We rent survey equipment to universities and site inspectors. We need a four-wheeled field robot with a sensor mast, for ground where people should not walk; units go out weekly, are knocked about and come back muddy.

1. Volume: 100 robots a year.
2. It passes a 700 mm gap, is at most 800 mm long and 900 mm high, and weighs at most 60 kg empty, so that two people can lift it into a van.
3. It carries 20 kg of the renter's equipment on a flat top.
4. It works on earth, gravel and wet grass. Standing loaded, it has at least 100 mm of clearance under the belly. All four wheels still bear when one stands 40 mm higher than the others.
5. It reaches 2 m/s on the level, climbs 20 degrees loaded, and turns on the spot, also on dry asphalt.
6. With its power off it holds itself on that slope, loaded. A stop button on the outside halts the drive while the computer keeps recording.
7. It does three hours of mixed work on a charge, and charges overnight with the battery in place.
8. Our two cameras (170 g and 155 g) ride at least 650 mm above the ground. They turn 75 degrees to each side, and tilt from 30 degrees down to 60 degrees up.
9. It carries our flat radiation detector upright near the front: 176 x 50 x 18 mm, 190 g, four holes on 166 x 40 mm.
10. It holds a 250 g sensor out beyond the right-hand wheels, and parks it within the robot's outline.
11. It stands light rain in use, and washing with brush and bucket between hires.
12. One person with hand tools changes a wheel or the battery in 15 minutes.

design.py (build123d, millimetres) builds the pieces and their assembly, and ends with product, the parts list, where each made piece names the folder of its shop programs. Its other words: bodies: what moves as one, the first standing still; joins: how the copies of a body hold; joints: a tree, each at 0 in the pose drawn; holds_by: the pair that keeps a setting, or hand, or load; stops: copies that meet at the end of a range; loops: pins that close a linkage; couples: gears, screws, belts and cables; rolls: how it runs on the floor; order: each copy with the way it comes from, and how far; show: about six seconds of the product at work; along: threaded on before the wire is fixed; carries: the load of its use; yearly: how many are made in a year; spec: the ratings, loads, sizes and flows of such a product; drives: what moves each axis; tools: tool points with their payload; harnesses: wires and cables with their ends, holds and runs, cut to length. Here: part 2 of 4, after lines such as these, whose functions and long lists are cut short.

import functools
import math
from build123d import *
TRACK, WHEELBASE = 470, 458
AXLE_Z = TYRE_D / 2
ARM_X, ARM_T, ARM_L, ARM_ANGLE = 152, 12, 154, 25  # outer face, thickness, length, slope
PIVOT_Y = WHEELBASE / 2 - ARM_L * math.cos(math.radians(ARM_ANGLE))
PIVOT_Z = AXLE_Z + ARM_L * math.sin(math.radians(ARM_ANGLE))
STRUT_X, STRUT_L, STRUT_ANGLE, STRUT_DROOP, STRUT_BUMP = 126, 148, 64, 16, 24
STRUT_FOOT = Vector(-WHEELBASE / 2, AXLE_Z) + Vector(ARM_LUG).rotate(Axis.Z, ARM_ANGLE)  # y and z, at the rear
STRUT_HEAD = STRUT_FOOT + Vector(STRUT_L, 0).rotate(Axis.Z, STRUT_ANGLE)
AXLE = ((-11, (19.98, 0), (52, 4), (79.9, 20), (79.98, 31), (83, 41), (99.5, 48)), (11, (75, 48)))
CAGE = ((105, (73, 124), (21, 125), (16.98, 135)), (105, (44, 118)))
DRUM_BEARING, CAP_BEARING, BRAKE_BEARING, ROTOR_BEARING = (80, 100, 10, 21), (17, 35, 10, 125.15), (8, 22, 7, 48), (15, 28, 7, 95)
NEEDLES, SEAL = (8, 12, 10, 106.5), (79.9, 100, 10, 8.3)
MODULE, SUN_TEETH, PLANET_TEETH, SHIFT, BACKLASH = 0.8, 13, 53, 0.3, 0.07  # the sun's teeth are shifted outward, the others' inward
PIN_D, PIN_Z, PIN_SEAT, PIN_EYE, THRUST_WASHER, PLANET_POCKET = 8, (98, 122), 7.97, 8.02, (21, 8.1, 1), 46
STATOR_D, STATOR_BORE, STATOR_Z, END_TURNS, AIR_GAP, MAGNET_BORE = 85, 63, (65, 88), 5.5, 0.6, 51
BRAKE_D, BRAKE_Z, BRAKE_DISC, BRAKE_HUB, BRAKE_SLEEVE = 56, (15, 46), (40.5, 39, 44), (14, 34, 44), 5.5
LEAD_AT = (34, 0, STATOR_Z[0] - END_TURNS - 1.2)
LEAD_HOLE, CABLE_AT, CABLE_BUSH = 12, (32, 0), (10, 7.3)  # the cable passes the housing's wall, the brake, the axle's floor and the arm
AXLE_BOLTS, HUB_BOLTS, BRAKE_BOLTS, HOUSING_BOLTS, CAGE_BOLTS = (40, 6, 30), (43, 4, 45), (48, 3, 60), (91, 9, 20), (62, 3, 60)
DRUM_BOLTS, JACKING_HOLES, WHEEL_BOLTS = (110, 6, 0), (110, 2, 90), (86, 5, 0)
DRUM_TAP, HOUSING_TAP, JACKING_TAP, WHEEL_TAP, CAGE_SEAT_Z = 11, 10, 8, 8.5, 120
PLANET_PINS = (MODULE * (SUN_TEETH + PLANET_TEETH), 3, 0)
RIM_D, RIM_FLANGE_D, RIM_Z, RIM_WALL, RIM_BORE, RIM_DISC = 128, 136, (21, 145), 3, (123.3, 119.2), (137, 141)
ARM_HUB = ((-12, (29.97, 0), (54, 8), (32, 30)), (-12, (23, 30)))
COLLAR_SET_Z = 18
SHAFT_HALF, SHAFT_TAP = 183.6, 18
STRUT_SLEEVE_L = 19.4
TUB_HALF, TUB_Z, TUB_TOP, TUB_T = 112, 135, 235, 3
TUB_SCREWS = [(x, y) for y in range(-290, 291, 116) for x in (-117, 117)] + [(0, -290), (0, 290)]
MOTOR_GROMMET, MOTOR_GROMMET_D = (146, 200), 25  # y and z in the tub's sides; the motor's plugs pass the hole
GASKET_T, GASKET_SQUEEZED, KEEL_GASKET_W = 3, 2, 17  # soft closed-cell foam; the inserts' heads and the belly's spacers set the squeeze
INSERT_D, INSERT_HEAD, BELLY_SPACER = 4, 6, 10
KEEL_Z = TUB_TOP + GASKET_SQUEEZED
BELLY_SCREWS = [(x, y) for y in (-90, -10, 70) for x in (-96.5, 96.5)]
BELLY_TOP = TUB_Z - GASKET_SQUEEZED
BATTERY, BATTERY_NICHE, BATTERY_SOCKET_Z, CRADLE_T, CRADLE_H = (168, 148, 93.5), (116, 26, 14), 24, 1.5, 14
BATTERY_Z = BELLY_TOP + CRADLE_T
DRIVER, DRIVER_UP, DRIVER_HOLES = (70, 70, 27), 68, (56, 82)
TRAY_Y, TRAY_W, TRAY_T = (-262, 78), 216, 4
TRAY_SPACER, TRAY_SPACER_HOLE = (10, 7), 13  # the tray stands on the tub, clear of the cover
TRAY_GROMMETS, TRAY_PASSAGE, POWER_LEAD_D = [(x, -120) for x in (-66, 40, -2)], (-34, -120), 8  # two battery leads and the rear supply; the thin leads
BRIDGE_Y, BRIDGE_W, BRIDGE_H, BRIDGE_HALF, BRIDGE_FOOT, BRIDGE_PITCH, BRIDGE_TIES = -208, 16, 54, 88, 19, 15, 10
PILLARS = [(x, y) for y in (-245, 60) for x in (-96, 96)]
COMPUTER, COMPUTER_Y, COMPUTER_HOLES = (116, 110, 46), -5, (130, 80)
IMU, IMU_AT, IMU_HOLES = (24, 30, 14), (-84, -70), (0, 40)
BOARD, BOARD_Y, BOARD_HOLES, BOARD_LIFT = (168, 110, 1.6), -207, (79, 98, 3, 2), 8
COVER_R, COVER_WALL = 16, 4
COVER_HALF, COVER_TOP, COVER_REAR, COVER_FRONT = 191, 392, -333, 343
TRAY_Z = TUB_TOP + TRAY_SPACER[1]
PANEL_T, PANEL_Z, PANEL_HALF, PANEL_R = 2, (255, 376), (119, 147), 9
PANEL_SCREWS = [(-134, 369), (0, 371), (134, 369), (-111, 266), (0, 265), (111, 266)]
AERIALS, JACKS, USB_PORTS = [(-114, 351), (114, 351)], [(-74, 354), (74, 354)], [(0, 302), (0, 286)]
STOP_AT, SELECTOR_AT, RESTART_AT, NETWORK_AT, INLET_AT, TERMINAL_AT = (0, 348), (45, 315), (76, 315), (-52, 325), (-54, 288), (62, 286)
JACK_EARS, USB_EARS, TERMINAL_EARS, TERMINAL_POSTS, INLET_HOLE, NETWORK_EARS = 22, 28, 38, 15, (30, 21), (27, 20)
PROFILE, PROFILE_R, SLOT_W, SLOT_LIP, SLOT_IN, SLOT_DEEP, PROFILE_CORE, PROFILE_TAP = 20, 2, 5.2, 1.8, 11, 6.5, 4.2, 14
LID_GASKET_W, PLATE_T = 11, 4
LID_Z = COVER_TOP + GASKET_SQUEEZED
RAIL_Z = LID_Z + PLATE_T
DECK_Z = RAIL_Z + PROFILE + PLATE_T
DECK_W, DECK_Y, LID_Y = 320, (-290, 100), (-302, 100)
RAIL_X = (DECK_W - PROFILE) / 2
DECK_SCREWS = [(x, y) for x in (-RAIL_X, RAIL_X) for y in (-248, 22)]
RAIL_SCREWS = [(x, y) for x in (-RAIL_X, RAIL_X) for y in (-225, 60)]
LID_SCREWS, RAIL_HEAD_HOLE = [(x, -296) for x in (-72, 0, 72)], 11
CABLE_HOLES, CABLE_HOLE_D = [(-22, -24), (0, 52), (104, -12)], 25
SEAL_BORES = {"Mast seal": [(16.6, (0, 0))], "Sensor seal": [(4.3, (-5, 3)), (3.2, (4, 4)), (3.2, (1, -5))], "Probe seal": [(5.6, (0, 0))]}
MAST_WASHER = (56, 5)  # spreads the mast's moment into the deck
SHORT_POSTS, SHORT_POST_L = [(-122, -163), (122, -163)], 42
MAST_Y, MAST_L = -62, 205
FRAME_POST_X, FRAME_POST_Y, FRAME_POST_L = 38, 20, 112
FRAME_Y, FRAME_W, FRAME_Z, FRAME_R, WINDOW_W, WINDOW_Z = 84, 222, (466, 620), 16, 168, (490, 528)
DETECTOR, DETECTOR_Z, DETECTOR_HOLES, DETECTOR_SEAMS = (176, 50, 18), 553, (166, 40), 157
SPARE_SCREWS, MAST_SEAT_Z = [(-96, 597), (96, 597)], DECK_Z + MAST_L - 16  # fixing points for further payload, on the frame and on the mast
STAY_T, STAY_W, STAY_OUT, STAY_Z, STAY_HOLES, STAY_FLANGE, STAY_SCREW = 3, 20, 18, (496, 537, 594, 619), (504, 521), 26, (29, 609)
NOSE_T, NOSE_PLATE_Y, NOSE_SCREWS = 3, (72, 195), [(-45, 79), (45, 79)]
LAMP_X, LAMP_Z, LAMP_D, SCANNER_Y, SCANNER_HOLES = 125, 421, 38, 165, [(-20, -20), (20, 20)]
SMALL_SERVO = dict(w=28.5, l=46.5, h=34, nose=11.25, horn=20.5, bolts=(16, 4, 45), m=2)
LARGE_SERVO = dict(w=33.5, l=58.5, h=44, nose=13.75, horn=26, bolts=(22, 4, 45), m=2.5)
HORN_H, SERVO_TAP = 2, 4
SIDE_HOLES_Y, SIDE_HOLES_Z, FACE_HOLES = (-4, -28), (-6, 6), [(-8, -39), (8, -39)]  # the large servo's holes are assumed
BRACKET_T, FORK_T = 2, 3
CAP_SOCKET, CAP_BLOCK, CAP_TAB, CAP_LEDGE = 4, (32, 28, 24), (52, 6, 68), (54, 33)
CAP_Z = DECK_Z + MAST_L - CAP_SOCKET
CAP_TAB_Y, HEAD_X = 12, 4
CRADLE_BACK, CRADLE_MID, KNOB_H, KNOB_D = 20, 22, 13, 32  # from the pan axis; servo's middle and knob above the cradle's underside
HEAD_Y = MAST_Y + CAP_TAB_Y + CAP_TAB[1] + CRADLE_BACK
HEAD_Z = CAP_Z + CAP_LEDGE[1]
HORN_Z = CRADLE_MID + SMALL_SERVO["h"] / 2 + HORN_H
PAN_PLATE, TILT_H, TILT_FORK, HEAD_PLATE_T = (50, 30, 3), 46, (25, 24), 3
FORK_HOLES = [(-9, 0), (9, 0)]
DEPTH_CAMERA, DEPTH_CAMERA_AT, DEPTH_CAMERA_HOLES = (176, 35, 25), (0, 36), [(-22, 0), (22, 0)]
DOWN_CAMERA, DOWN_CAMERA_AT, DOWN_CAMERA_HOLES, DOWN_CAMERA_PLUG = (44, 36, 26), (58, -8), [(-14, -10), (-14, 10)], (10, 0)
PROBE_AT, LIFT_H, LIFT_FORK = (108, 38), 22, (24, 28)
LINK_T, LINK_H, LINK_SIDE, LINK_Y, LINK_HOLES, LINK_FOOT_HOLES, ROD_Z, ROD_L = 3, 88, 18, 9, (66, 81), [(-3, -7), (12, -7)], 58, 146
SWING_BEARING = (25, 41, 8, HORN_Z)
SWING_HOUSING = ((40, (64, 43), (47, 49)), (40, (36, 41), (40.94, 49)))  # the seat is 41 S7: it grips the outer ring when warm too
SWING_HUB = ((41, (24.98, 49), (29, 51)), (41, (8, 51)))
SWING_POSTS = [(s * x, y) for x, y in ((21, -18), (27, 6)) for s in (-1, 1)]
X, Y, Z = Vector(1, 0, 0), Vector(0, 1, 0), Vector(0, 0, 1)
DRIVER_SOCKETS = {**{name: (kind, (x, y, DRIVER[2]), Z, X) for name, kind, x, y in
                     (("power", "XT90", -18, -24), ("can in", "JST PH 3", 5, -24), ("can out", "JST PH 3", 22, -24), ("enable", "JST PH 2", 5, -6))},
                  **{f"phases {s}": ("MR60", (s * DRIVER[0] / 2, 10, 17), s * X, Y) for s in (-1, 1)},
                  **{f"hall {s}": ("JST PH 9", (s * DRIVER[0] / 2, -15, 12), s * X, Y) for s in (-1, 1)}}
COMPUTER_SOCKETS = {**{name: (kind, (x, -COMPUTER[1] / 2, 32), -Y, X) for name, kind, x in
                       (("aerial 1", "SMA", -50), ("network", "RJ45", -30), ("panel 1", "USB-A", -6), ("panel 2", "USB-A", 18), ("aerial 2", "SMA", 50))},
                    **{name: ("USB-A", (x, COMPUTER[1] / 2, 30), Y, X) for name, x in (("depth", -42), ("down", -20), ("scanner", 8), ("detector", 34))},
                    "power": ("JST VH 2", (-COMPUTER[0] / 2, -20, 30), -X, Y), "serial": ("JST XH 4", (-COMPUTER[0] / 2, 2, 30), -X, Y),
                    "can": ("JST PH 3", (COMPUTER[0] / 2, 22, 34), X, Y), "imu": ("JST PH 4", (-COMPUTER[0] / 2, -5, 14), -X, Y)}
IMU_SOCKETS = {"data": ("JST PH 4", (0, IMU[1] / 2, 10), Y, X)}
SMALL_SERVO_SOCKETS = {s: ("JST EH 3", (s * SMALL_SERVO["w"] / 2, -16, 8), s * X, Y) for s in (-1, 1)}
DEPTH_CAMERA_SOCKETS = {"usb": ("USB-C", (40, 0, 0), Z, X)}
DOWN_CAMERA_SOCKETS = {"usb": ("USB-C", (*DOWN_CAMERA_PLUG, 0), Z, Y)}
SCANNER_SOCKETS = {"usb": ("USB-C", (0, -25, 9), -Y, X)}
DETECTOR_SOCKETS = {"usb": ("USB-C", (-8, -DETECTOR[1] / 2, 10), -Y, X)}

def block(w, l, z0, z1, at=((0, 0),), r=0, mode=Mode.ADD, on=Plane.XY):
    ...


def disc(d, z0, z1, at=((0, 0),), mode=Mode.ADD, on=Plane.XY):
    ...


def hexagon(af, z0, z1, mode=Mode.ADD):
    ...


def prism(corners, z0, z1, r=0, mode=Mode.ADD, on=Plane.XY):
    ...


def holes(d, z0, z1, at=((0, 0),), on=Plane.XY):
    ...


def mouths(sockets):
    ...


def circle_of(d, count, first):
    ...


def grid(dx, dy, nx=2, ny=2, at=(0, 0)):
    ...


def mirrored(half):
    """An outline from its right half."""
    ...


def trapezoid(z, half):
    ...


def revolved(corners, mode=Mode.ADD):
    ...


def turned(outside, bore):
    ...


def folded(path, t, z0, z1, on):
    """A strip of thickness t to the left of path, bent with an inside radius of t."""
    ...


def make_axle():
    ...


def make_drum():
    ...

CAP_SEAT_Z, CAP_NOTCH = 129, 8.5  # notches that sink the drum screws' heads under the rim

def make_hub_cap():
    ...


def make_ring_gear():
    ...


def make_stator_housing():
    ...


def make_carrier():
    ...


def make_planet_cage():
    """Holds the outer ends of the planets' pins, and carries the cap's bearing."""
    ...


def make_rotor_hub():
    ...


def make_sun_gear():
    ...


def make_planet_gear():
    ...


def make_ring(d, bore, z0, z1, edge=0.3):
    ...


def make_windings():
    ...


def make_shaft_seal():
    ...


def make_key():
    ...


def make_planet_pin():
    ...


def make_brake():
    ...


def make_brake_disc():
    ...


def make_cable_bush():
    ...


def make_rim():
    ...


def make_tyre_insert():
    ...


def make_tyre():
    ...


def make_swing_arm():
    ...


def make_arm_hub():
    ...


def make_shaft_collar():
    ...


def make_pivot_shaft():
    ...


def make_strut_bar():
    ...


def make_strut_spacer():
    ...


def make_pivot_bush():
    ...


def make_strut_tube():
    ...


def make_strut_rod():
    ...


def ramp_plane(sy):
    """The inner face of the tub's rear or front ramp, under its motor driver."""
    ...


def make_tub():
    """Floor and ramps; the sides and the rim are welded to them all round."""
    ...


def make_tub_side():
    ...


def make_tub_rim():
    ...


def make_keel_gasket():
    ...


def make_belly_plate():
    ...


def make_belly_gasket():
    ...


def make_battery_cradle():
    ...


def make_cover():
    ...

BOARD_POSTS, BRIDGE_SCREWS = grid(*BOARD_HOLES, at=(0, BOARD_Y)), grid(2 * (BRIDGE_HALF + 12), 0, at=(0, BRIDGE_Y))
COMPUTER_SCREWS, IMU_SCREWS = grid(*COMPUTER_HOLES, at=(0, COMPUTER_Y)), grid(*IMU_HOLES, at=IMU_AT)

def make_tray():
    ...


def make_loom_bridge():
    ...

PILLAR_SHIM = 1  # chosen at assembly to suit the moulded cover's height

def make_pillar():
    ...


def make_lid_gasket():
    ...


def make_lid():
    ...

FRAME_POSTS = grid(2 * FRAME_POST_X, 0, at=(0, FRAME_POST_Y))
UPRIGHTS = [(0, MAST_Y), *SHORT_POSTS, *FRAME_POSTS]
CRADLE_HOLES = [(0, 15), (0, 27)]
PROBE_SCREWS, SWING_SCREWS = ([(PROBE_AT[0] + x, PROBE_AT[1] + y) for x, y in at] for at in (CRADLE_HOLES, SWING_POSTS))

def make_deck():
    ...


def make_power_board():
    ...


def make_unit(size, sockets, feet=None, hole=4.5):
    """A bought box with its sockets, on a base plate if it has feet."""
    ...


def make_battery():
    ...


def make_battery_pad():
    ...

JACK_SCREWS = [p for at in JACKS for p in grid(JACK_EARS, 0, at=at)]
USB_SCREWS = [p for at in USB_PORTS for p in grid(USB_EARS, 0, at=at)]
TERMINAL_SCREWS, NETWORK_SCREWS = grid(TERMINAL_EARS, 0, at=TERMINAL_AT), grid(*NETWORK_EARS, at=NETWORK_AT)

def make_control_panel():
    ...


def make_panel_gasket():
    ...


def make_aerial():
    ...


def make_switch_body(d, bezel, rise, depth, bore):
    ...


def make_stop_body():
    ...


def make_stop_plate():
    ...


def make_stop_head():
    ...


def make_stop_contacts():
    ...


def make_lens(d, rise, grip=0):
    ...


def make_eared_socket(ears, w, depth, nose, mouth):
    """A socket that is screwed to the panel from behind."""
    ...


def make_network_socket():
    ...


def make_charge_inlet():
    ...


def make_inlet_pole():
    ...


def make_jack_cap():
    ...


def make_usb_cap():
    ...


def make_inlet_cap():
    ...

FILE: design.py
def make_terminal_base():
    with BuildPart() as base:
        block(48, 21, 0, 4, r=3)
        holes(3.4, 0, 4, grid(TERMINAL_EARS, 0))
        disc(8, -PANEL_T - 1, 0, grid(TERMINAL_POSTS, 0))
        holes(4, -PANEL_T - 1, 4, grid(TERMINAL_POSTS, 0))
    return base.part


def make_terminal_post():
    with BuildPart() as post:
        revolved([(0, -12), (2, -12), (2, 4), (5, 4), (4.2, 22), (2, 22), (2, 8), (0, 8)])  # takes a 4 mm plug
    return post.part


# ---- Superstructure
def profile_section():
    half, floor = PROFILE / 2, PROFILE / 2 - SLOT_DEEP
    slot = mirrored([(floor - 1.1, floor), (SLOT_IN / 2, SLOT_IN / 2 + 1.1), (SLOT_IN / 2, half - SLOT_LIP), (SLOT_W / 2, half - SLOT_LIP), (SLOT_W / 2, half)])
    with BuildSketch() as section:  # 20 x 20 system profile, slot 5
        RectangleRounded(PROFILE, PROFILE, PROFILE_R)
        with PolarLocations(0, 4):
            Polygon(*slot, align=None, mode=Mode.SUBTRACT)
        Circle(PROFILE_CORE / 2, mode=Mode.SUBTRACT)
    return section.sketch


def profile(length, tapped_ends=0):
    with BuildPart() as bar:
        extrude(profile_section(), length)
        for z0, z1 in ((0, PROFILE_TAP), (length - PROFILE_TAP, length))[:tapped_ends]:
            holes(5, z0, z1)
    return bar.part


def make_rail():
    return profile(DECK_Y[1] - DECK_Y[0])


def make_mast():
    return profile(MAST_L, 2)


def make_mast_washer():
    return make_ring(MAST_WASHER[0], 5.5, 0, MAST_WASHER[1], 0)


def make_short_post():
    return profile(SHORT_POST_L, 2)


def make_frame_post():
    return profile(FRAME_POST_L, 1)


def make_probe_rod():
    return profile(ROD_L)


def make_right_stay():
    x0, (z0, z1, z2, z3) = FRAME_POST_X - PROFILE / 2, STAY_Z
    x1 = x0 + STAY_OUT
    with BuildPart() as stay:
        folded([(x0, z0), (x0, z1), (x1, z2), (x1, z3)], STAY_T, -FRAME_POST_Y - STAY_W / 2, -FRAME_POST_Y + STAY_W / 2, Plane.XZ)
        folded([(x1, FRAME_POST_Y), (x1, FRAME_Y), (x1 - STAY_FLANGE, FRAME_Y)], STAY_T, z3 - STAY_W, z3, Plane.XY)
        holes(4.5, 0, x0, [(FRAME_POST_Y, z) for z in STAY_HOLES], Plane.YZ)
        holes(4.5, -FRAME_Y, STAY_T - FRAME_Y, [STAY_SCREW], Plane.XZ)
    return stay.part


def make_left_stay():
    with BuildPart() as stay:
        mirror(make_right_stay(), Plane.YZ)
    return stay.part


FRAME_SCREWS = grid(2 * STAY_SCREW[0], 0, at=(0, STAY_SCREW[1]))
DETECTOR_SCREWS = grid(*DETECTOR_HOLES, at=(0, DETECTOR_Z))


def make_sensor_frame():
    with BuildPart() as frame:
        prism(trapezoid(FRAME_Z, (FRAME_W / 2,) * 2), -PLATE_T, 0, FRAME_R)
        prism(trapezoid(WINDOW_Z, (WINDOW_W / 2,) * 2), -PLATE_T, 0, 3, Mode.SUBTRACT)
        holes(4, -PLATE_T, 0, FRAME_SCREWS + SPARE_SCREWS)
        holes(3, -PLATE_T, 0, DETECTOR_SCREWS)
    return frame.part


def make_detector():
    with BuildPart() as detector:
        add(make_unit(DETECTOR, DETECTOR_SOCKETS))
        holes(3.4, 0, DETECTOR[2], grid(*DETECTOR_HOLES))
        block(18, 14, DETECTOR[2] - 1, DETECTOR[2], mode=Mode.SUBTRACT)  # window of its display
        block(0.8, DETECTOR[1], DETECTOR[2] - 0.8, DETECTOR[2], grid(DETECTOR_SEAMS, 0), mode=Mode.SUBTRACT)  # seams of its end caps
        block(0.8, 1.6, 0, DETECTOR[2], grid(DETECTOR_SEAMS, DETECTOR[1]), mode=Mode.SUBTRACT)
    return detector.part


NOSE_TIES = [(s * 62, NOSE_PLATE_Y[1] - 30) for s in (-1, 1)]


def make_nose_bracket():
    (y0, y1), outer, lamp_h = NOSE_PLATE_Y, LAMP_X + LAMP_D / 2, LAMP_Z - RAIL_Z
    with BuildPart() as bracket:
        prism(mirrored([(55, y0), (75, y1 - 45), (outer - 8, y1 - 22), (outer - 8, y1 - 8), (72, y1 - 8), (30, y1 - 8), (26, y1)]), 0, NOSE_T)
        for s in (-1, 1):
            folded([(y1 - 10, 0), (y1, 0), (y1, 16)], NOSE_T, s * 76, s * (outer - 8), Plane.YZ)
        with BuildSketch(Plane.XZ.offset(-y1)):
            with Locations(*grid(2 * LAMP_X, 0, at=(0, lamp_h))):
                Circle(LAMP_D / 2 - 3)
        extrude(amount=NOSE_T)
        holes(10.2, -y1, NOSE_T - y1, grid(2 * LAMP_X, 0, at=(0, lamp_h)), Plane.XZ)
        holes(4.5, 0, NOSE_T, NOSE_SCREWS + [p for at in NOSE_TIES for p in grid(0, 10, at=at)])
        holes(3.4, 0, NOSE_T, [(x, SCANNER_Y + y) for x, y in SCANNER_HOLES])
    return bracket.part


def make_lamp():
    with BuildPart() as lamp:
        revolved([(0, -10), (5, -10), (5, 0), (LAMP_D / 2 - 4, 0), (LAMP_D / 2, 6), (LAMP_D / 2, 22), (LAMP_D / 2 - 3, 22), (LAMP_D / 2 - 3, 20), (0, 20)])
    return lamp.part


def make_scanner():
    with BuildPart() as scanner:
        block(50, 50, 0, 36, r=4)
        revolved([(0, 36), (22, 36), (22, 44), (20, 46), (18, 68), (16, 70), (0, 70)])
        holes(3, 0, 6, SCANNER_HOLES)
        mouths(SCANNER_SOCKETS)
    return scanner.part


# ---- Head and probe
CAP_BLOCK_Y = CAP_TAB_Y - CAP_BLOCK[1] / 2
CAP_SCREW_Z, CAP_SOCKET_W, LEDGE_SCREW_Z = 14, PROFILE + 0.3, 7
LEDGE_SCREWS = [(HEAD_X + x, HEAD_Y - MAST_Y + y) for x, y in CRADLE_HOLES]


def make_mast_cap():
    with BuildPart() as cap:
        block(*CAP_BLOCK[:2], 0, CAP_BLOCK[2], [(0, CAP_BLOCK_Y)])
        block(*CAP_TAB[:2], 0, CAP_TAB[2], [(HEAD_X, CAP_TAB_Y + CAP_TAB[1] / 2)])
        block(CAP_BLOCK[0] + 10, 5, 0, CAP_BLOCK[2], [(0, CAP_TAB_Y - 2.5)])
        holes(10, 0, CAP_BLOCK[2], grid(CAP_BLOCK[0] + 10, 0, at=(0, CAP_TAB_Y - 5)))  # round inside corners
        block(CAP_TAB[0], CAP_LEDGE[0], 0, CAP_LEDGE[1], [(HEAD_X, CAP_TAB_Y + CAP_TAB[1] + CAP_LEDGE[0] / 2)])
        block(CAP_SOCKET_W, CAP_SOCKET_W, 0, CAP_SOCKET, r=PROFILE_R, mode=Mode.SUBTRACT)
        holes(5.5, 0, CAP_SCREW_Z)
        holes(10, CAP_SCREW_Z, CAP_BLOCK[2])
        holes(8, 0, LEDGE_SCREW_Z, LEDGE_SCREWS)
        holes(4.8, 0, CAP_LEDGE[1], LEDGE_SCREWS)
        holes(6, -CAP_TAB_Y - CAP_TAB[1], -CAP_TAB_Y, [(HEAD_X, CAP_LEDGE[1] + KNOB_H)], Plane.XZ)
    return cap.part


def make_star_knob():
    with BuildPart() as knob:  # DIN 6336 with an M5 stud
        with BuildSketch(Plane.XY.offset(10)) as star:
            Circle(KNOB_D / 2)
            with PolarLocations(KNOB_D / 2 + 1.5, 6, 30):
                Circle(5, mode=Mode.SUBTRACT)
            fillet(star.vertices(), 2)
        extrude(amount=10)
        disc(14, 0, 10)
        disc(5, -12, 0)
    return knob.part


SIDE_HOLES = [(y, z) for y in SIDE_HOLES_Y for z in SIDE_HOLES_Z]


def make_servo_case(servo, sockets):
    """The output axis is z, the middle of the case z = 0, and its tail points to -y."""
    w, half = servo["w"], servo["h"] / 2
    with BuildPart() as case:
        block(w, servo["l"], -half, half, [(0, servo["nose"] - servo["l"] / 2)], 3)
        chamfer(case.edges().group_by(Axis.Z)[0] + case.edges().group_by(Axis.Z)[-1], 0.4)
        holes(8.1, -half, half)
        for s in (-1, 1):
            holes(servo["horn"] + 0.4, s * (half - 2.1), s * half)
            if servo is SMALL_SERVO:
                holes(2.5, s * w / 2, s * (w / 2 - SERVO_TAP), SIDE_HOLES, Plane.YZ)
            else:
                holes(2.5, s * half, s * (half - SERVO_TAP), FACE_HOLES)
        mouths(sockets)
    return case.part


def make_servo_output(servo):
    half = servo["h"] / 2
    with BuildPart() as output:  # horn and idler
        disc(8, -half, half)
        for s in (-1, 1):
            disc(servo["horn"], s * (half - 2), s * (half + HORN_H))
            holes(servo["m"], s * (half - 2), s * (half + HORN_H), circle_of(*servo["bolts"]))
    return output.part


def channel(half, height, z0, z1, on, t=BRACKET_T):
    """A U of bracket sheet, 2 * half wide inside, standing on z = 0."""
    out = half + t
    folded([(-out, height), (-out, 0), (out, 0), (out, height)], t, z0, z1, on)


CRADLE_SIDE_HOLES = [(-y, CRADLE_MID + SIDE_HOLES_Z[0]) for y in SIDE_HOLES_Y]


def make_pan_cradle():
    with BuildPart() as cradle:
        channel(SMALL_SERVO["w"] / 2, CRADLE_MID - 1, -34, 4, Plane.XZ)
        folded([(-CRADLE_BACK, CRADLE_MID), (-CRADLE_BACK, 0), (0, 0)], BRACKET_T, -10, 10, Plane.YZ)
        holes(2.9, -20, 20, CRADLE_SIDE_HOLES, Plane.YZ)
        holes(6.4, CRADLE_BACK - BRACKET_T, CRADLE_BACK, [(0, KNOB_H)], Plane.XZ)
        holes(5.4, 0, BRACKET_T, CRADLE_HOLES)
    return cradle.part


def make_pan_plate():
    with BuildPart() as plate:
        block(*PAN_PLATE[:2], 0, PAN_PLATE[2], r=4)
        holes(2.4, 0, PAN_PLATE[2], circle_of(*SMALL_SERVO["bolts"]))
    return plate.part


def make_swing_housing():
    with BuildPart() as housing:
        turned(*SWING_HOUSING)
        with Locations(*((x, y, SWING_HOUSING[0][1][1]) for x, y in SWING_POSTS)):
            CounterSinkHole(3.4 / 2, 6.72 / 2, counter_sink_angle=90)
    return housing.part


def make_swing_hub():
    first, (_, end) = SWING_HUB[1]
    with BuildPart() as hub:
        turned(*SWING_HUB)
        holes(2.4, first, end, circle_of(*SMALL_SERVO["bolts"]))
    return hub.part


def make_swing_post():
    length = SWING_HOUSING[0][0]
    with BuildPart() as post:
        hexagon(5.5, 0, length)
        for z0, z1 in ((0, 9), (length - 9, length)):
            holes(3, z0, z1)
    return post.part


TILT_FOOT_HOLES = [(z, TILT_H + SIDE_HOLES_Y[1]) for z in SIDE_HOLES_Z]
LIFT_FOOT_HOLES = [(y, LIFT_H + x) for x, y in FACE_HOLES]


def make_tilt_foot():
    with BuildPart() as foot:
        channel(SMALL_SERVO["w"] / 2, TILT_FOOT_HOLES[0][1] + 4, -16, 16, Plane.YZ)
        holes(2.4, 0, BRACKET_T, circle_of(*SMALL_SERVO["bolts"]))
        holes(2.9, -20, 20, TILT_FOOT_HOLES, Plane.XZ)
    return foot.part


def make_lift_foot():
    tail, top = LIFT_FOOT_HOLES[1]
    with BuildPart() as foot:
        channel(LARGE_SERVO["h"] / 2, top + 5, -tail - 12, -tail + 5, Plane.XZ, FORK_T)
        block(36, 14 - tail, 0, FORK_T, [(0, (14 + tail) / 2)], 6)
        holes(2.4, 0, FORK_T, circle_of(*SMALL_SERVO["bolts"]))
        holes(2.9, -30, 30, LIFT_FOOT_HOLES, Plane.YZ)
    return foot.part


def fork(servo, reach, width, web_holes):
    """A hinge bracket on horn and idler: the axis is x, the web stands at z = reach."""
    out, top = servo["h"] / 2 + HORN_H + FORK_T, reach + FORK_T
    with BuildPart() as bracket:
        folded([(out, 0), (out, top), (-out, top), (-out, 0)], FORK_T, -width / 2, width / 2, Plane.XZ)
        for s in (-1, 1):
            disc(width, s * out, s * (out - FORK_T), on=Plane.YZ)
        holes(servo["m"] + 0.4, -out, out, circle_of(*servo["bolts"]), Plane.YZ)
        holes(8, -out, out, on=Plane.YZ)
        holes(3, reach, top, web_holes)
    return bracket.part


def make_tilt_fork():
    return fork(SMALL_SERVO, *TILT_FORK, FORK_HOLES)


def make_lift_fork():
    return fork(LARGE_SERVO, *LIFT_FORK, LINK_FOOT_HOLES)


CAMERA_SCREWS = [(at[0] + x, at[1] + y) for at, spots in ((DEPTH_CAMERA_AT, DEPTH_CAMERA_HOLES), (DOWN_CAMERA_AT, DOWN_CAMERA_HOLES)) for x, y in spots]
HEAD_TIE = (-8, -20)


def make_head_plate():
    (x, y), front = DOWN_CAMERA_AT, DEPTH_CAMERA_AT[1] + 8
    with BuildPart() as plate:
        prism([(-32, y - 22), (x + 22, y - 22), (x + 22, y + 18), (30, y + 18), (30, front), (-32, front)], 0, HEAD_PLATE_T, 4)
        holes(3.4, 0, HEAD_PLATE_T, FORK_HOLES + CAMERA_SCREWS + grid(14, 0, at=HEAD_TIE))
        block(10, 15, 0, HEAD_PLATE_T, [(x + DOWN_CAMERA_PLUG[0], y + DOWN_CAMERA_PLUG[1])], 2, Mode.SUBTRACT)
    return plate.part


def make_depth_camera():
    w, l, h = DEPTH_CAMERA
    with BuildPart() as camera:
        block(w, l, -h, 0, r=8)
        fillet(camera.edges().group_by(Axis.Z)[0] + camera.edges().group_by(Axis.Z)[-1], 4)
        holes(12, -l / 2, 1.5 - l / 2, [(x, -h / 2) for x in (-38, 12, 38)], Plane.XZ)  # projector and two lenses
        holes(3, -7, 0, DEPTH_CAMERA_HOLES)
        mouths(DEPTH_CAMERA_SOCKETS)
    return camera.part


def make_down_camera():
    w, l, h = DOWN_CAMERA
    with BuildPart() as camera:
        block(w, l, -h, 0, r=4)
        revolved([(0, -h), (17, -h), (17, -h - 2), (19, -h - 2), (19, -h - 18), (18, -h - 18), (18, -h - 25), (16, -h - 28), (0, -h - 28)])
        holes(2, -h - 18, -h - 2, circle_of(38.6, 24, 0))  # ribs of the focus ring
        for s in (-1, 1):
            disc(4, s * l / 2, s * (l / 2 + 1), grid(w - 16, h - 12, at=(0, -h / 2)), on=Plane.XZ)  # heads of the case's screws
        holes(3, -7, 0, DOWN_CAMERA_HOLES)
        mouths(DOWN_CAMERA_SOCKETS)
    return camera.part


def make_dome():
    with BuildPart() as dome:
        Sphere(15, arc_size2=0, align=(Align.CENTER, Align.CENTER, Align.MAX))
    return dome.part


def make_probe_link():
    left, right = -8, LINK_SIDE + PROFILE / 2
    with BuildPart() as link:
        folded([(-LIFT_FORK[1] / 2, 0), (LINK_Y + LINK_T, 0), (LINK_Y + LINK_T, LINK_H)], LINK_T, left, right, Plane.YZ)
        prism([(left, 10), (right - PROFILE, ROD_Z), (right - PROFILE, LINK_H), (left, LINK_H)], -20, 20, mode=Mode.SUBTRACT, on=Plane.XZ)
        holes(3.4, 0, LINK_T, LINK_FOOT_HOLES)
        holes(4.5, -20, 20, [(LINK_SIDE, z) for z in LINK_HOLES], Plane.XZ)
    return link.part


# ---- Standard parts
CAP_HEAD = {2: (3.8, 1.5), 2.5: (4.5, 2), 3: (5.5, 2.5), 4: (7, 3), 5: (8.5, 4), 6: (10, 5)}  # head, key
BUTTON_HEAD = {3: (5.7, 2), 4: (7.6, 2.5), 5: (9.5, 3), 8: (14, 5)}


@functools.cache
def make_cap_screw(m, length):
    with BuildPart() as screw:
        disc(CAP_HEAD[m][0], 0, m)
        chamfer(screw.edges().group_by(Axis.Z)[-1], m / 12)
        disc(m, -length, 0)
        hexagon(CAP_HEAD[m][1], 0.45 * m, m, Mode.SUBTRACT)
    return screw.part


@functools.cache
def make_button_screw(m, length):
    (d, key), h = BUTTON_HEAD[m], 0.55 * m
    with BuildPart() as screw:
        with BuildSketch(Plane.XZ):
            with BuildLine():
                Polyline((0.65 * key, h), (0, h), (0, -length), (m / 2, -length), (m / 2, 0), (d / 2, 0), (d / 2, 0.15 * h))
                RadiusArc((0.65 * key, h), (d / 2, 0.15 * h), 0.7 * d)
            make_face()
        revolve(axis=Axis.Z)
        hexagon(key, 0.4 * h, h, Mode.SUBTRACT)
    return screw.part


def make_countersunk_screw(m, length):
    with BuildPart() as screw:
        revolved([(0, 0), (1.12 * m, 0), (m / 2, -0.62 * m), (m / 2, -length), (0, -length)])
        hexagon(BUTTON_HEAD[m][1], -m / 2, 0, Mode.SUBTRACT)
    return screw.part


def make_set_screw(m, length):
    with BuildPart() as screw:
        disc(m, -length, 0)
        chamfer(screw.edges().group_by(Axis.Z)[0], 0.6)
        hexagon(m / 2, -2.3, 0, Mode.SUBTRACT)
    return screw.part


def make_hexagon_screw(m, length):
    with BuildPart() as screw:
        hexagon(1.6 * m, 0, 0.7 * m)
        disc(m, -length, 0)
    return screw.part


def make_insert():
    with BuildPart() as insert:
        disc(INSERT_D + 0.1, -COVER_WALL, 0)
        disc(INSERT_HEAD, 0, GASKET_SQUEEZED)
        holes(3, -COVER_WALL, GASKET_SQUEEZED)
    return insert.part


def make_nut(m, af, h):
    with BuildPart() as nut:
        hexagon(af, 0, h)
        disc(1.1 * af, 0, h, mode=Mode.INTERSECT)
        holes(m, 0, h)
    return nut.part


def make_clinch_nut(m, shank, d):
    with BuildPart() as nut:
        revolved([(m / 2, -0.9), (shank / 2, -0.9), (shank / 2, 0), (d / 2, 0), (d / 2, 2), (m / 2, 2)])
    return nut.part


def make_slot_nut(m):
    with BuildPart() as nut:
        prism(mirrored([(2.7, -3.7), (4, -2.4), (4, 0), (2.4, 0), (2.4, 0.8)]), -4, 7.5, on=Plane.YZ)
        holes(m, -4, 1)
    return nut.part


def make_standoff():
    with BuildPart() as standoff:
        hexagon(5.5, 0, BOARD_LIFT)
        disc(3, -5, 0)
        holes(3, 2, BOARD_LIFT)
    return standoff.part


def make_grommet(hole, t, bores):
    with BuildPart() as grommet:  # drawn as fitted; the slit of a split one is left out
        r, lip = hole / 2, hole / 2 + 1.5
        revolved([(0, -2), (lip, -2), (lip, 0), (r, 0), (r, t), (lip, t), (lip, t + 2), (0, t + 2)])
        ends = grommet.edges().filter_by(GeomType.CIRCLE).group_by(Axis.Z)
        fillet(ends[0] + ends[-1], 1.2)
        for d, at in bores:
            holes(d, -2, t + 2, [at])
    return grommet.part


# ---- Where the sub-assemblies stand
def frame_at(origin, x, z):
    return Location(Plane(origin, x, z))


def spots(at, z=0, flip=False):
    return [Pos(x, y, z) * Rot(180 * flip, 0, 0) for x, y in at]


def bolts(frames, circle, z, flip=False):
    return [f * p for f in frames for p in spots(circle_of(*circle), z, flip)]


def toward_pivot(sy):
    return Vector(0, -sy * math.cos(math.radians(ARM_ANGLE)), math.sin(math.radians(ARM_ANGLE)))


def strut_end(end, sx, sy, x=STRUT_X):
    return Vector(sx * x, -sy * end.X, end.Y)


def strut_way(sy):
    return (strut_end(STRUT_FOOT, 1, sy) - strut_end(STRUT_HEAD, 1, sy)).normalized()


CORNERS = {"rear left": (-1, -1), "rear right": (1, -1), "front left": (-1, 1), "front right": (1, 1)}
HUBS = [frame_at((sx * ARM_X, sy * WHEELBASE / 2, AXLE_Z), toward_pivot(sy), sx * X) for sx, sy in CORNERS.values()]
ARMS = [frame_at((sx * (ARM_X - ARM_T / 2), sy * WHEELBASE / 2, AXLE_Z), toward_pivot(sy), -sy * X) for sx, sy in CORNERS.values()]
TYRES = [frame_at((sx * TRACK / 2, sy * WHEELBASE / 2, AXLE_Z), Z, X) for sx, sy in CORNERS.values()]
PIVOTS = [hub * Pos(ARM_L, 0, 0) for hub in HUBS]
COLLARS = [frame_at((sx * TUB_HALF, sy * PIVOT_Y, PIVOT_Z), Z, sx * X) for sx, sy in CORNERS.values()]
STRUT_TUBES, STRUT_RODS = ([frame_at(strut_end(end, sx, sy), X, strut_way(sy)) for sx, sy in CORNERS.values()] for end in (STRUT_HEAD, STRUT_FOOT))
UPPER_PINS = [frame_at(strut_end(STRUT_HEAD, sx, sy, TUB_HALF), Y, sx * X) for sx, sy in CORNERS.values()]
LOWER_PINS = [frame_at(strut_end(STRUT_FOOT, sx, sy, ARM_X - ARM_T), Y, -sx * X) for sx, sy in CORNERS.values()]
MOTOR_GROMMETS = [frame_at((sx * TUB_HALF, sy * MOTOR_GROMMET[0], MOTOR_GROMMET[1]), Y, -sx * X) for sx, sy in CORNERS.values()]
DRIVERS = [Location(ramp_plane(s)) for s in (-1, 1)]
TRAY_TOP = TRAY_Z + TRAY_T
ON_BATTERY, ON_COMPUTER, ON_IMU = Pos(0, 0, BATTERY_Z), Pos(0, COMPUTER_Y, TRAY_TOP), Pos(*IMU_AT, TRAY_TOP)
ON_BOARD = Pos(0, BOARD_Y, TRAY_TOP + BOARD_LIFT)
PANEL = Location(Plane.XZ.offset(PANEL_T + GASKET_SQUEEZED - COVER_REAR))
STOP, NETWORK, INLET, TERMINAL = (PANEL * Pos(at) for at in (STOP_AT, NETWORK_AT, INLET_AT, TERMINAL_AT))
SWITCHES = [PANEL * Pos(at) for at in (SELECTOR_AT, RESTART_AT)]
FRAME = Location(Plane.XZ.offset(-FRAME_Y))
ON_DETECTOR, ON_SCANNER = FRAME * Pos(0, DETECTOR_Z), Pos(0, SCANNER_Y, RAIL_Z + NOSE_T)
LAMPS = [frame_at((s * LAMP_X, NOSE_PLATE_Y[1], LAMP_Z), X, Y) for s in (-1, 1)]
STAY_SEATS = [frame_at((s * (FRAME_POST_X - PROFILE / 2), FRAME_POST_Y, z), Z, -s * X) for s in (-1, 1) for z in STAY_HOLES]
MAST_SEAT = frame_at((0, MAST_Y - PROFILE / 2, MAST_SEAT_Z), Z, -Y)
HEAD, PROBE = Pos(HEAD_X, HEAD_Y, HEAD_Z), Pos(*PROBE_AT, DECK_Z)
TILT_FOOT, LIFT_FOOT = HEAD * Pos(0, 0, HORN_Z + PAN_PLATE[2]), PROBE * Pos(0, 0, SWING_HUB[0][-1][1])
TILT, LIFT = TILT_FOOT * Pos(0, 0, TILT_H), LIFT_FOOT * Pos(0, 0, LIFT_H)
SMALL_SERVOS = [HEAD * Pos(0, 0, CRADLE_MID) * Rot(0, 0, 180), PROBE * Pos(0, 0, CRADLE_MID) * Rot(0, 0, 180), TILT * Location(Plane.YZ)]
LIFT_SERVO = LIFT * frame_at((0, 0, 0), Z, -X)
HEAD_PLATE, LINK = TILT * Pos(0, 0, TILT_FORK[0] + FORK_T), LIFT * Pos(0, 0, LIFT_FORK[0] + FORK_T)
ON_DEPTH_CAMERA, ON_DOWN_CAMERA = HEAD_PLATE * Pos(DEPTH_CAMERA_AT), HEAD_PLATE * Pos(DOWN_CAMERA_AT)
ROD_SEATS = [LINK * frame_at((LINK_SIDE, LINK_Y + LINK_T, z), Z, -Y) for z in LINK_HOLES]


def both_sides(on, half, at):
    """Seats for screws that go in from -x and from +x, at these y and z."""
    return [on * frame_at((s * half, y, z), Y, s * X) for s in (-1, 1) for y, z in at]


def bearing(bore, d, width, _):
    middle = bore + 0.32 * (d - bore)
    return make_ring(middle, bore, 0, width), make_ring(d, middle + 0.3, 0, width)


def thin_bearing(bore, d, width, _):
    r, ball = (bore + d) / 4, width / 4
    row = lambda reach: [(r - reach, width / 2), (r, width / 2 - reach), (r + reach, width / 2), (r, width / 2 + reach)]
    with BuildPart() as inner:  # the row of balls is drawn as a ridge on the inner ring
        add(make_ring(2 * r - ball, bore, 0, width))
        revolved(row(ball))
    with BuildPart() as outer:
        add(make_ring(d, 2 * r + ball, 0, width))
        revolved(row(ball + 0.1), Mode.SUBTRACT)
    return inner.part, outer.part


if __name__ == "__main__":
    axle, drum, hub_cap, ring_gear, stator_housing, carrier = make_axle(), make_drum(), make_hub_cap(), make_ring_gear(), make_stator_housing(), make_carrier()
    rotor_hub, sun_gear, planet_gear, rim, tyre, tyre_insert = make_rotor_hub(), make_sun_gear(), make_planet_gear(), make_rim(), make_tyre(), make_tyre_insert()
    planet_cage, stator, windings = make_planet_cage(), make_ring(STATOR_D, STATOR_BORE, *STATOR_Z), make_windings()
    magnets = make_ring(STATOR_BORE - 2 * AIR_GAP, MAGNET_BORE, STATOR_Z[0] - 2, STATOR_Z[1] + 2)
    hall_board = make_ring(STATOR_D - 7, STATOR_BORE + 1, LEAD_AT[2], STATOR_Z[0] - END_TURNS, 0)
    drum_bearing, cap_bearing, brake_bearing, rotor_bearing = thin_bearing(*DRUM_BEARING), bearing(*CAP_BEARING), bearing(*BRAKE_BEARING), bearing(*ROTOR_BEARING)
    needle_bearing, thrust_washer = make_ring(NEEDLES[1], NEEDLES[0], 0, NEEDLES[2]), make_ring(*THRUST_WASHER[:2], 0, THRUST_WASHER[2], 0)
    brake, brake_disc, key, shaft_seal, cable_bush = make_brake(), make_brake_disc(), make_key(), make_shaft_seal(), make_cable_bush()
    planet_pin, terminal_nut, cradle_nut = make_planet_pin(), make_nut(3, 5.5, 4), make_clinch_nut(4, 5.4, 7.9)
    strut_washer, wheel_washer, washer, shim = make_ring(18, 6.4, 0, 1.6, 0), make_ring(15, 5.3, 0, 1.2, 0), make_ring(9, 4.3, 0, 0.8, 0), make_ring(10, 5.3, 0, PILLAR_SHIM, 0)
    tray_spacer, belly_spacer = make_ring(TRAY_SPACER[0], 5.3, 0, TRAY_SPACER[1]), make_ring(BELLY_SPACER, 5.3, 0, GASKET_SQUEEZED, 0)
    tub_side, strut_bar, swing_post, swing_bearing = make_tub_side(), make_strut_bar(), make_swing_post(), thin_bearing(*SWING_BEARING)
    swing_arm, arm_hub, shaft_collar, pivot_shaft, pivot_bush = make_swing_arm(), make_arm_hub(), make_shaft_collar(), make_pivot_shaft(), make_pivot_bush()
    strut_tube, strut_rod, strut_spacer, pivot_washer = make_strut_tube(), make_strut_rod(), make_strut_spacer(), make_ring(30, 8.4, 0, 2.5)
    carrier_screw, set_screw, clinch_nut, insert = make_countersunk_screw(3, 16), make_set_screw(5, 5), make_clinch_nut(5, 6.4, 8.7), make_insert()
    motor_grommet, deck_grommet = make_grommet(MOTOR_GROMMET_D, TUB_T, [(CABLE_BUSH[1], (0, 0))]), make_grommet(CABLE_HOLE_D, PLATE_T, [(20, (0, 0))])
    tray_grommet = make_grommet(CABLE_HOLE_D, TRAY_T, [(POWER_LEAD_D, (0, 0))])
    driver, pillar, standoff = make_unit(DRIVER, DRIVER_SOCKETS, DRIVER_HOLES, 3), make_pillar(), make_standoff()
    rail, short_post, frame_post, rail_nut, slot_nut = make_rail(), make_short_post(), make_frame_post(), make_slot_nut(5), make_slot_nut(4)
    aerial, lamp, stud_nut, switch_nut, large_nut = make_aerial(), make_lamp(), make_nut(10, 14, 3), make_nut(19, 22, 3), make_nut(22, 26, 5)
    switch_body, inlet_pole, terminal_post = make_switch_body(19, 22, 3, 30, 16), make_inlet_pole(), make_terminal_post()
    jack, usb_socket = make_eared_socket(JACK_EARS, 11, 18, 8, None), make_eared_socket(USB_EARS, 18, 30, 0, "USB-A")
    jack_cap, usb_cap = make_jack_cap(), make_usb_cap()
    servo_case, servo_output, pan_cradle = make_servo_case(SMALL_SERVO, SMALL_SERVO_SOCKETS), make_servo_output(SMALL_SERVO), make_pan_cradle()
    small_side, small_horn = SMALL_SERVO["w"] / 2 + BRACKET_T, SMALL_SERVO["h"] / 2 + HORN_H + FORK_T
    large_face = LARGE_SERVO["h"] / 2 + FORK_T

    assembly = Compound(children=[
        make_tub(),  # Tub-1
        *[Location(Plane.YZ.offset(x)) * tub_side for x in (-TUB_HALF, TUB_HALF - TUB_T)],  # Tub side
        Pos(0, 0, TUB_TOP - TUB_T) * make_tub_rim(),  # Tub rim-1
        *[frame_at(strut_end(STRUT_HEAD, 0, s), Y, X) * strut_bar for s in (-1, 1)],  # Strut bar
        Pos(0, 0, BELLY_TOP) * make_belly_plate(),  # Belly plate-1
        Pos(0, 0, BELLY_TOP) * make_belly_gasket(),  # Belly gasket-1
        Pos(0, 0, BELLY_TOP) * make_battery_cradle(),  # Battery cradle-1
        *[p * clinch_nut for p in spots(BELLY_SCREWS, TUB_Z + TUB_T)],  # Belly nut
        *[p * belly_spacer for p in spots(BELLY_SCREWS, BELLY_TOP)],  # Belly spacer
        *[p * make_button_screw(5, 16) for p in spots(BELLY_SCREWS, BELLY_TOP - TUB_T, True)],  # Belly screw
        *[p * clinch_nut for p in spots(PILLARS, TUB_TOP - TUB_T, True)],  # Clinch nut
        *[p * motor_grommet for p in MOTOR_GROMMETS],  # Motor grommet
        *[p * shaft_collar for p in COLLARS],  # Shaft collar
        *[p * frame_at((14.98, 0, COLLAR_SET_Z), Z, X) * set_screw for p in COLLARS],  # Set screw
        *[frame_at((0, s * PIVOT_Y, PIVOT_Z), Y, X) * pivot_shaft for s in (-1, 1)],  # Pivot shaft
        *[p * swing_arm for p in ARMS],  # Swing arm
        *[p * arm_hub for p in PIVOTS],  # Arm hub
        *[p * make_button_screw(5, 20) for p in bolts(PIVOTS, HUB_BOLTS, -ARM_T, True)],  # Arm hub screw
        *[p * q * pivot_bush for p in PIVOTS for q in (Pos(0, 0, -ARM_T) * Rot(180, 0, 0), Pos(0, 0, ARM_HUB[0][-1][1]))],  # Pivot bush
        *[p * Pos(0, 0, SHAFT_HALF - ARM_X) * pivot_washer for p in PIVOTS],  # Pivot washer
        *[p * Pos(0, 0, SHAFT_HALF - ARM_X + 2.5) * make_button_screw(8, 16) for p in PIVOTS],  # Pivot screw
        *[p * strut_tube for p in STRUT_TUBES],  # Strut tube
        *[p * strut_rod for p in STRUT_RODS],  # Strut rod
        *[p * strut_spacer for p in LOWER_PINS],  # Strut spacer
        *[p * Pos(0, 0, STRUT_SLEEVE_L) * strut_washer for p in LOWER_PINS + UPPER_PINS],  # Strut washer
        *[p * Pos(0, 0, STRUT_SLEEVE_L + 1.6) * make_cap_screw(6, 30) for p in LOWER_PINS],  # Lower strut screw
        *[p * Pos(0, 0, STRUT_SLEEVE_L + 1.6) * make_cap_screw(6, 10) for p in UPPER_PINS],  # Upper strut screw
        *[p * axle for p in HUBS],  # Axle
        *[p * make_button_screw(5, 22) for p in bolts(HUBS, AXLE_BOLTS, -ARM_T, True)],  # Axle screw
        *[p * Pos(CABLE_AT) * cable_bush for p in HUBS],  # Cable bush
        *[p * drum for p in HUBS],  # Drum
        *[p * shaft_seal for p in HUBS],  # Shaft seal
        *[p * Pos(0, 0, DRUM_BEARING[3]) * drum_bearing[0] for p in HUBS],  # Drum bearing inner
        *[p * Pos(0, 0, DRUM_BEARING[3]) * drum_bearing[1] for p in HUBS],  # Drum bearing outer
        *[p * stator_housing for p in HUBS],  # Stator housing
        *[p * make_cap_screw(3, 16) for p in bolts(HUBS, HOUSING_BOLTS, AXLE[0][-2][1], True)],  # Housing screw
        *[p * stator for p in HUBS],  # Stator
        *[p * windings for p in HUBS],  # Windings
        *[p * hall_board for p in HUBS],  # Hall board
        *[p * magnets for p in HUBS],  # Rotor
        *[p * rotor_hub for p in HUBS],  # Rotor hub
        *[p * sun_gear for p in HUBS],  # Sun gear
        *[p * Pos(0, 0, ROTOR_BEARING[3]) * rotor_bearing[0] for p in HUBS],  # Rotor bearing inner
        *[p * Pos(0, 0, ROTOR_BEARING[3]) * rotor_bearing[1] for p in HUBS],  # Rotor bearing outer
        *[p * Pos(0, 0, BRAKE_BEARING[3]) * brake_bearing[0] for p in HUBS],  # Brake bearing inner
        *[p * Pos(0, 0, BRAKE_BEARING[3]) * brake_bearing[1] for p in HUBS],  # Brake bearing outer
        *[p * key for p in HUBS],  # Key
        *[p * brake for p in HUBS],  # Brake
        *[p * brake_disc for p in HUBS],  # Brake disc

        *[p * make_cap_screw(3, 40) for p in bolts(HUBS, BRAKE_BOLTS, BRAKE_Z[0], True)],  # Brake screw
        *[p * carrier for p in HUBS],  # Carrier
        *[p * carrier_screw for p in bolts(HUBS, HOUSING_BOLTS, CAGE[0][0])],  # Carrier screw
        *[p * planet_pin for p in bolts(HUBS, PLANET_PINS, 0)],  # Planet pin
        *[p * thrust_washer for hub in HUBS for z in (CAGE[1][0], CAGE[1][1][1] - THRUST_WASHER[2]) for p in bolts([hub], PLANET_PINS, z)],  # Thrust washer
        *[p * Rot(0, 0, k % 3 * 120 * (1 + SUN_TEETH / PLANET_TEETH)) * planet_gear for k, p in enumerate(bolts(HUBS, PLANET_PINS, 0))],  # Planet gear
        *[p * needle_bearing for p in bolts(HUBS, PLANET_PINS, NEEDLES[3])],  # Needle bearing
        *[p * planet_cage for p in HUBS],  # Planet cage
        *[p * make_cap_screw(4, 25) for p in bolts(HUBS, CAGE_BOLTS, CAGE_SEAT_Z)],  # Cage screw
        *[p * ring_gear for p in HUBS],  # Ring gear
        *[p * hub_cap for p in HUBS],  # Hub cap
        *[p * Pos(0, 0, CAP_BEARING[3]) * cap_bearing[0] for p in HUBS],  # Cap bearing inner
        *[p * Pos(0, 0, CAP_BEARING[3]) * cap_bearing[1] for p in HUBS],  # Cap bearing outer
        *[p * make_cap_screw(4, 30) for p in bolts(HUBS, DRUM_BOLTS, CAP_SEAT_Z)],  # Drum screw
        *[p * rim for p in HUBS],  # Rim
        *[p * tyre for p in TYRES],  # Tyre
        *[p * tyre_insert for p in TYRES],  # Tyre insert
        *[p * wheel_washer for p in bolts(HUBS, WHEEL_BOLTS, RIM_DISC[1])],  # Wheel washer
        *[p * make_button_screw(5, 12) for p in bolts(HUBS, WHEEL_BOLTS, RIM_DISC[1] + 1.2)],  # Wheel screw
        *[p * driver for p in DRIVERS],  # Motor driver
        *[p * q * make_button_screw(3, 6) for p in DRIVERS for q in spots(grid(*DRIVER_HOLES), -TUB_T, True)],  # Driver screw
        ON_BATTERY * make_battery(),  # Battery-1
        ON_BATTERY * Pos(0, 0, BATTERY[2]) * make_battery_pad(),  # Battery pad-1
        Pos(0, 0, TUB_TOP) * make_keel_gasket(),  # Keel gasket-1
        make_cover(),  # Cover-1
        *[p * insert for p in spots(TUB_SCREWS, KEEL_Z, True) + spots(LID_SCREWS, COVER_TOP) + [PANEL * q for q in spots(PANEL_SCREWS, -PANEL_T - GASKET_SQUEEZED)]],  # Insert
        *[p * make_button_screw(3, 8) for p in spots(TUB_SCREWS, TUB_TOP - TUB_T, True)],  # Cover screw
        *[p * tray_spacer for p in spots(PILLARS, TUB_TOP)],  # Tray spacer
        Pos(0, 0, TRAY_Z) * make_tray(),  # Tray-1
        *[p * tray_grommet for p in spots(TRAY_GROMMETS, TRAY_Z)],  # Tray grommet
        *[p * pillar for p in spots(PILLARS, TRAY_TOP)],  # Pillar
        *[p * shim for p in spots(PILLARS, LID_Z - PILLAR_SHIM)],  # Pillar shim
        *[p * standoff for p in spots(BOARD_POSTS, TRAY_TOP)],  # Standoff
        ON_BOARD * make_power_board(),  # Power board-1
        *[ON_BOARD * p * make_button_screw(3, 6) for p in spots(grid(*BOARD_HOLES), BOARD[2])],  # Board screw
        Pos(0, BRIDGE_Y, TRAY_TOP) * make_loom_bridge(),  # Loom bridge-1
        *[p * make_button_screw(4, 6) for p in spots(BRIDGE_SCREWS, TRAY_TOP + BRACKET_T)],  # Bridge screw
        ON_COMPUTER * make_unit(COMPUTER, COMPUTER_SOCKETS, COMPUTER_HOLES),  # Computer-1
        *[p * make_button_screw(4, 8) for p in spots(COMPUTER_SCREWS, TRAY_TOP + 3.8)],  # Computer screw
        ON_IMU * make_unit(IMU, IMU_SOCKETS, IMU_HOLES, 3.5),  # Inertial unit-1
        *[p * make_button_screw(3, 6) for p in spots(IMU_SCREWS, TRAY_TOP + 3)],  # Inertial screw
        PANEL * make_control_panel(),  # Control panel-1
        PANEL * Pos(0, 0, -PANEL_T - GASKET_T) * make_panel_gasket(),  # Panel gasket-1
        *[PANEL * p * make_button_screw(3, 8) for p in spots(PANEL_SCREWS)],  # Panel screw
        *[PANEL * p * aerial for p in spots(AERIALS)],  # Aerial
        *[PANEL * p * stud_nut for p in spots(AERIALS, -PANEL_T, True)],  # Stud nut
        STOP * make_stop_plate(),  # Stop plate-1
        STOP * make_stop_body(),  # Stop body-1
        STOP * make_stop_head(),  # Stop head-1
        STOP * make_stop_contacts(),  # Stop contacts-1
        STOP * Pos(0, 0, -PANEL_T) * Rot(180, 0, 0) * large_nut,  # Ring nut-1
        SWITCHES[0] * switch_body,  # Main switch-1
        SWITCHES[0] * Rot(0, 0, -40) * make_lens(16, 4, 8),  # Main switch knob-1
        SWITCHES[1] * switch_body,  # Restart button-1
        SWITCHES[1] * make_lens(16, 5),  # Restart lens-1
        *[p * Pos(0, 0, -PANEL_T) * Rot(180, 0, 30) * switch_nut for p in SWITCHES],  # Switch nut
        NETWORK * make_network_socket(),  # Network socket-1
        *[PANEL * p * make_button_screw(3, 10) for p in spots(NETWORK_SCREWS, 3)],  # Network screw
        *[PANEL * p * jack for p in spots(JACKS)],  # Power jack
        *[PANEL * p * usb_socket for p in spots(USB_PORTS)],  # USB socket
        *[PANEL * p * make_button_screw(3, 6) for p in spots(JACK_SCREWS + USB_SCREWS)],  # Socket screw
        INLET * make_charge_inlet(),  # Charge inlet-1
        INLET * Pos(4, 0) * inlet_pole,  # Plus pole-1
        INLET * Pos(-4, 0) * inlet_pole,  # Minus pole-1
        *[PANEL * p * jack_cap for p in spots(JACKS)],  # Jack cap
        *[PANEL * p * usb_cap for p in spots(USB_PORTS)],  # USB cap
        INLET * make_inlet_cap(),  # Inlet cap-1
        TERMINAL * make_terminal_base(),  # Terminal base-1
        TERMINAL * Pos(TERMINAL_POSTS / 2, 0) * terminal_post,  # Plus post-1
        TERMINAL * Pos(-TERMINAL_POSTS / 2, 0) * terminal_post,  # Minus post-1
        *[PANEL * p * make_button_screw(3, 12) for p in spots(TERMINAL_SCREWS, 4)],  # Terminal screw
        *[PANEL * p * terminal_nut for p in spots(TERMINAL_SCREWS + NETWORK_SCREWS, -PANEL_T, True)],  # Terminal nut
        Pos(0, 0, COVER_TOP) * make_lid_gasket(),  # Lid gasket-1
        Pos(0, 0, LID_Z) * make_lid(),  # Lid-1
        *[p * make_hexagon_screw(5, 12) for p in spots(PILLARS, RAIL_Z)],  # Pillar screw
        *[p * make_cap_screw(3, 10) for p in spots(LID_SCREWS, RAIL_Z)],  # Lid screw
        Pos(*CABLE_HOLES[0], LID_Z) * make_grommet(CABLE_HOLE_D, PLATE_T, SEAL_BORES["Mast seal"]),  # Mast seal-1
        Pos(*CABLE_HOLES[1], LID_Z) * make_grommet(CABLE_HOLE_D, PLATE_T, SEAL_BORES["Sensor seal"]),  # Sensor seal-1
        Pos(*CABLE_HOLES[2], LID_Z) * make_grommet(CABLE_HOLE_D, PLATE_T, SEAL_BORES["Probe seal"]),  # Probe seal-1
        *[p * deck_grommet for p in spots(CABLE_HOLES, DECK_Z - PLATE_T) + spots([TRAY_PASSAGE], TRAY_Z)],  # Deck grommet
        *[frame_at((s * RAIL_X, DECK_Y[0], RAIL_Z + PROFILE / 2), X, Y) * rail for s in (-1, 1)],  # Rail
        *[p * Rot(0, 0, 90) * rail_nut for p in spots(RAIL_SCREWS, RAIL_Z + SLOT_LIP, True) + spots(DECK_SCREWS, RAIL_Z + PROFILE - SLOT_LIP)],  # Rail nut
        *[p * make_button_screw(5, 10) for p in spots(RAIL_SCREWS, LID_Z, True)],  # Rail screw
        Pos(0, 0, DECK_Z) * make_deck(),  # Deck-1
        *[p * make_cap_screw(5, 10) for p in spots(DECK_SCREWS, DECK_Z)],  # Deck screw
        Pos(0, MAST_Y, DECK_Z) * make_mast(),  # Mast-1
        *[p * short_post for p in spots(SHORT_POSTS, DECK_Z)],  # Short post
        *[p * frame_post for p in spots(FRAME_POSTS, DECK_Z)],  # Frame post
        *[p * make_button_screw(5, 16) for p in spots(UPRIGHTS[1:], DECK_Z - PLATE_T, True)],  # Post screw
        Pos(0, MAST_Y, DECK_Z - PLATE_T - MAST_WASHER[1]) * make_mast_washer(),  # Mast washer-1
        Pos(0, MAST_Y, DECK_Z - PLATE_T - MAST_WASHER[1]) * Rot(180, 0, 0) * make_cap_screw(5, 20),  # Mast screw-1
        make_left_stay(),  # Left stay-1
        make_right_stay(),  # Right stay-1
        *[p * Pos(0, 0, -SLOT_LIP) * slot_nut for p in STAY_SEATS + ROD_SEATS + [MAST_SEAT]],  # Slot nut
        *[p * Pos(0, 0, STAY_T) * make_button_screw(4, 8) for p in STAY_SEATS + ROD_SEATS],  # Slot screw
        FRAME * make_sensor_frame(),  # Sensor frame-1
        *[FRAME * p * make_button_screw(4, 8) for p in spots(FRAME_SCREWS, STAY_T + 0.8)],  # Frame screw
        *[p * make_button_screw(4, 6) for p in [FRAME * q for q in spots(SPARE_SCREWS)] + [MAST_SEAT]],  # Spare screw
        ON_DETECTOR * make_detector(),  # Detector-1
        *[FRAME * p * make_button_screw(3, 22) for p in spots(DETECTOR_SCREWS, DETECTOR[2])],  # Detector screw
        Pos(0, 0, RAIL_Z) * make_nose_bracket(),  # Nose bracket-1
        *[p * make_button_screw(4, 8) for p in spots(NOSE_SCREWS, RAIL_Z + NOSE_T + 0.8)],  # Nose screw
        *[p * washer for p in spots(COMPUTER_SCREWS, TRAY_TOP + 3) + spots(NOSE_SCREWS, RAIL_Z + NOSE_T) + [FRAME * q for q in spots(FRAME_SCREWS, STAY_T)]],  # Washer
        *[p * lamp for p in LAMPS],  # Lamp
        *[p * Pos(0, 0, -NOSE_T) * Rot(180, 0, 0) * stud_nut for p in LAMPS],  # Stud nut
        ON_SCANNER * make_scanner(),  # Scanner-1
        *[ON_SCANNER * p * make_button_screw(3, 8) for p in spots(SCANNER_HOLES, -NOSE_T, True)],  # Scanner screw
        Pos(0, MAST_Y, CAP_Z) * make_mast_cap(),  # Mast cap-1
        Pos(0, MAST_Y, CAP_Z + CAP_SCREW_Z) * make_cap_screw(5, 20),  # Mast cap screw-1
        frame_at((HEAD_X, MAST_Y + CAP_TAB_Y, HEAD_Z + KNOB_H), X, -Y) * make_star_knob(),  # Star knob-1
        HEAD * frame_at((0, BRACKET_T - CRADLE_BACK, KNOB_H), X, Y) * clinch_nut,  # Clinch nut-5
        *[p * pan_cradle for p in (HEAD, PROBE)],  # Pan cradle
        *[p * q * cradle_nut for p in (HEAD, PROBE) for q in spots(CRADLE_HOLES, BRACKET_T)],  # Cradle nut
        *[Pos(0, MAST_Y) * p * make_cap_screw(4, 30) for p in spots(LEDGE_SCREWS, CAP_Z + LEDGE_SCREW_Z, True)],  # Ledge screw
        *[p * make_button_screw(4, 8) for p in spots(PROBE_SCREWS, DECK_Z - PLATE_T, True)],  # Probe screw
        *[p * servo_case for p in SMALL_SERVOS],  # Servo case
        *[p * servo_output for p in SMALL_SERVOS],  # Servo output
        *[p * make_cap_screw(2.5, 5) for on in (HEAD, PROBE) for p in both_sides(on, small_side, CRADLE_SIDE_HOLES)],  # Servo screw
        *[p * make_cap_screw(2.5, 5) for p in both_sides(TILT_FOOT * Rot(0, 0, 90), small_side, TILT_FOOT_HOLES)],  # Servo screw
        *[p * make_cap_screw(2.5, 6) for p in both_sides(LIFT_FOOT, large_face, LIFT_FOOT_HOLES)],  # Lift servo screw
        *[p * make_cap_screw(2.5, 6) for p in both_sides(LIFT, large_face + HORN_H, circle_of(*LARGE_SERVO["bolts"]))],  # Lift horn screw
        HEAD * Pos(0, 0, HORN_Z) * make_pan_plate(),  # Pan plate-1
        TILT_FOOT * make_tilt_foot(),  # Tilt foot-1
        *[p * make_cap_screw(2, 8) for p in bolts([TILT_FOOT], SMALL_SERVO["bolts"], BRACKET_T)],  # Pan screw
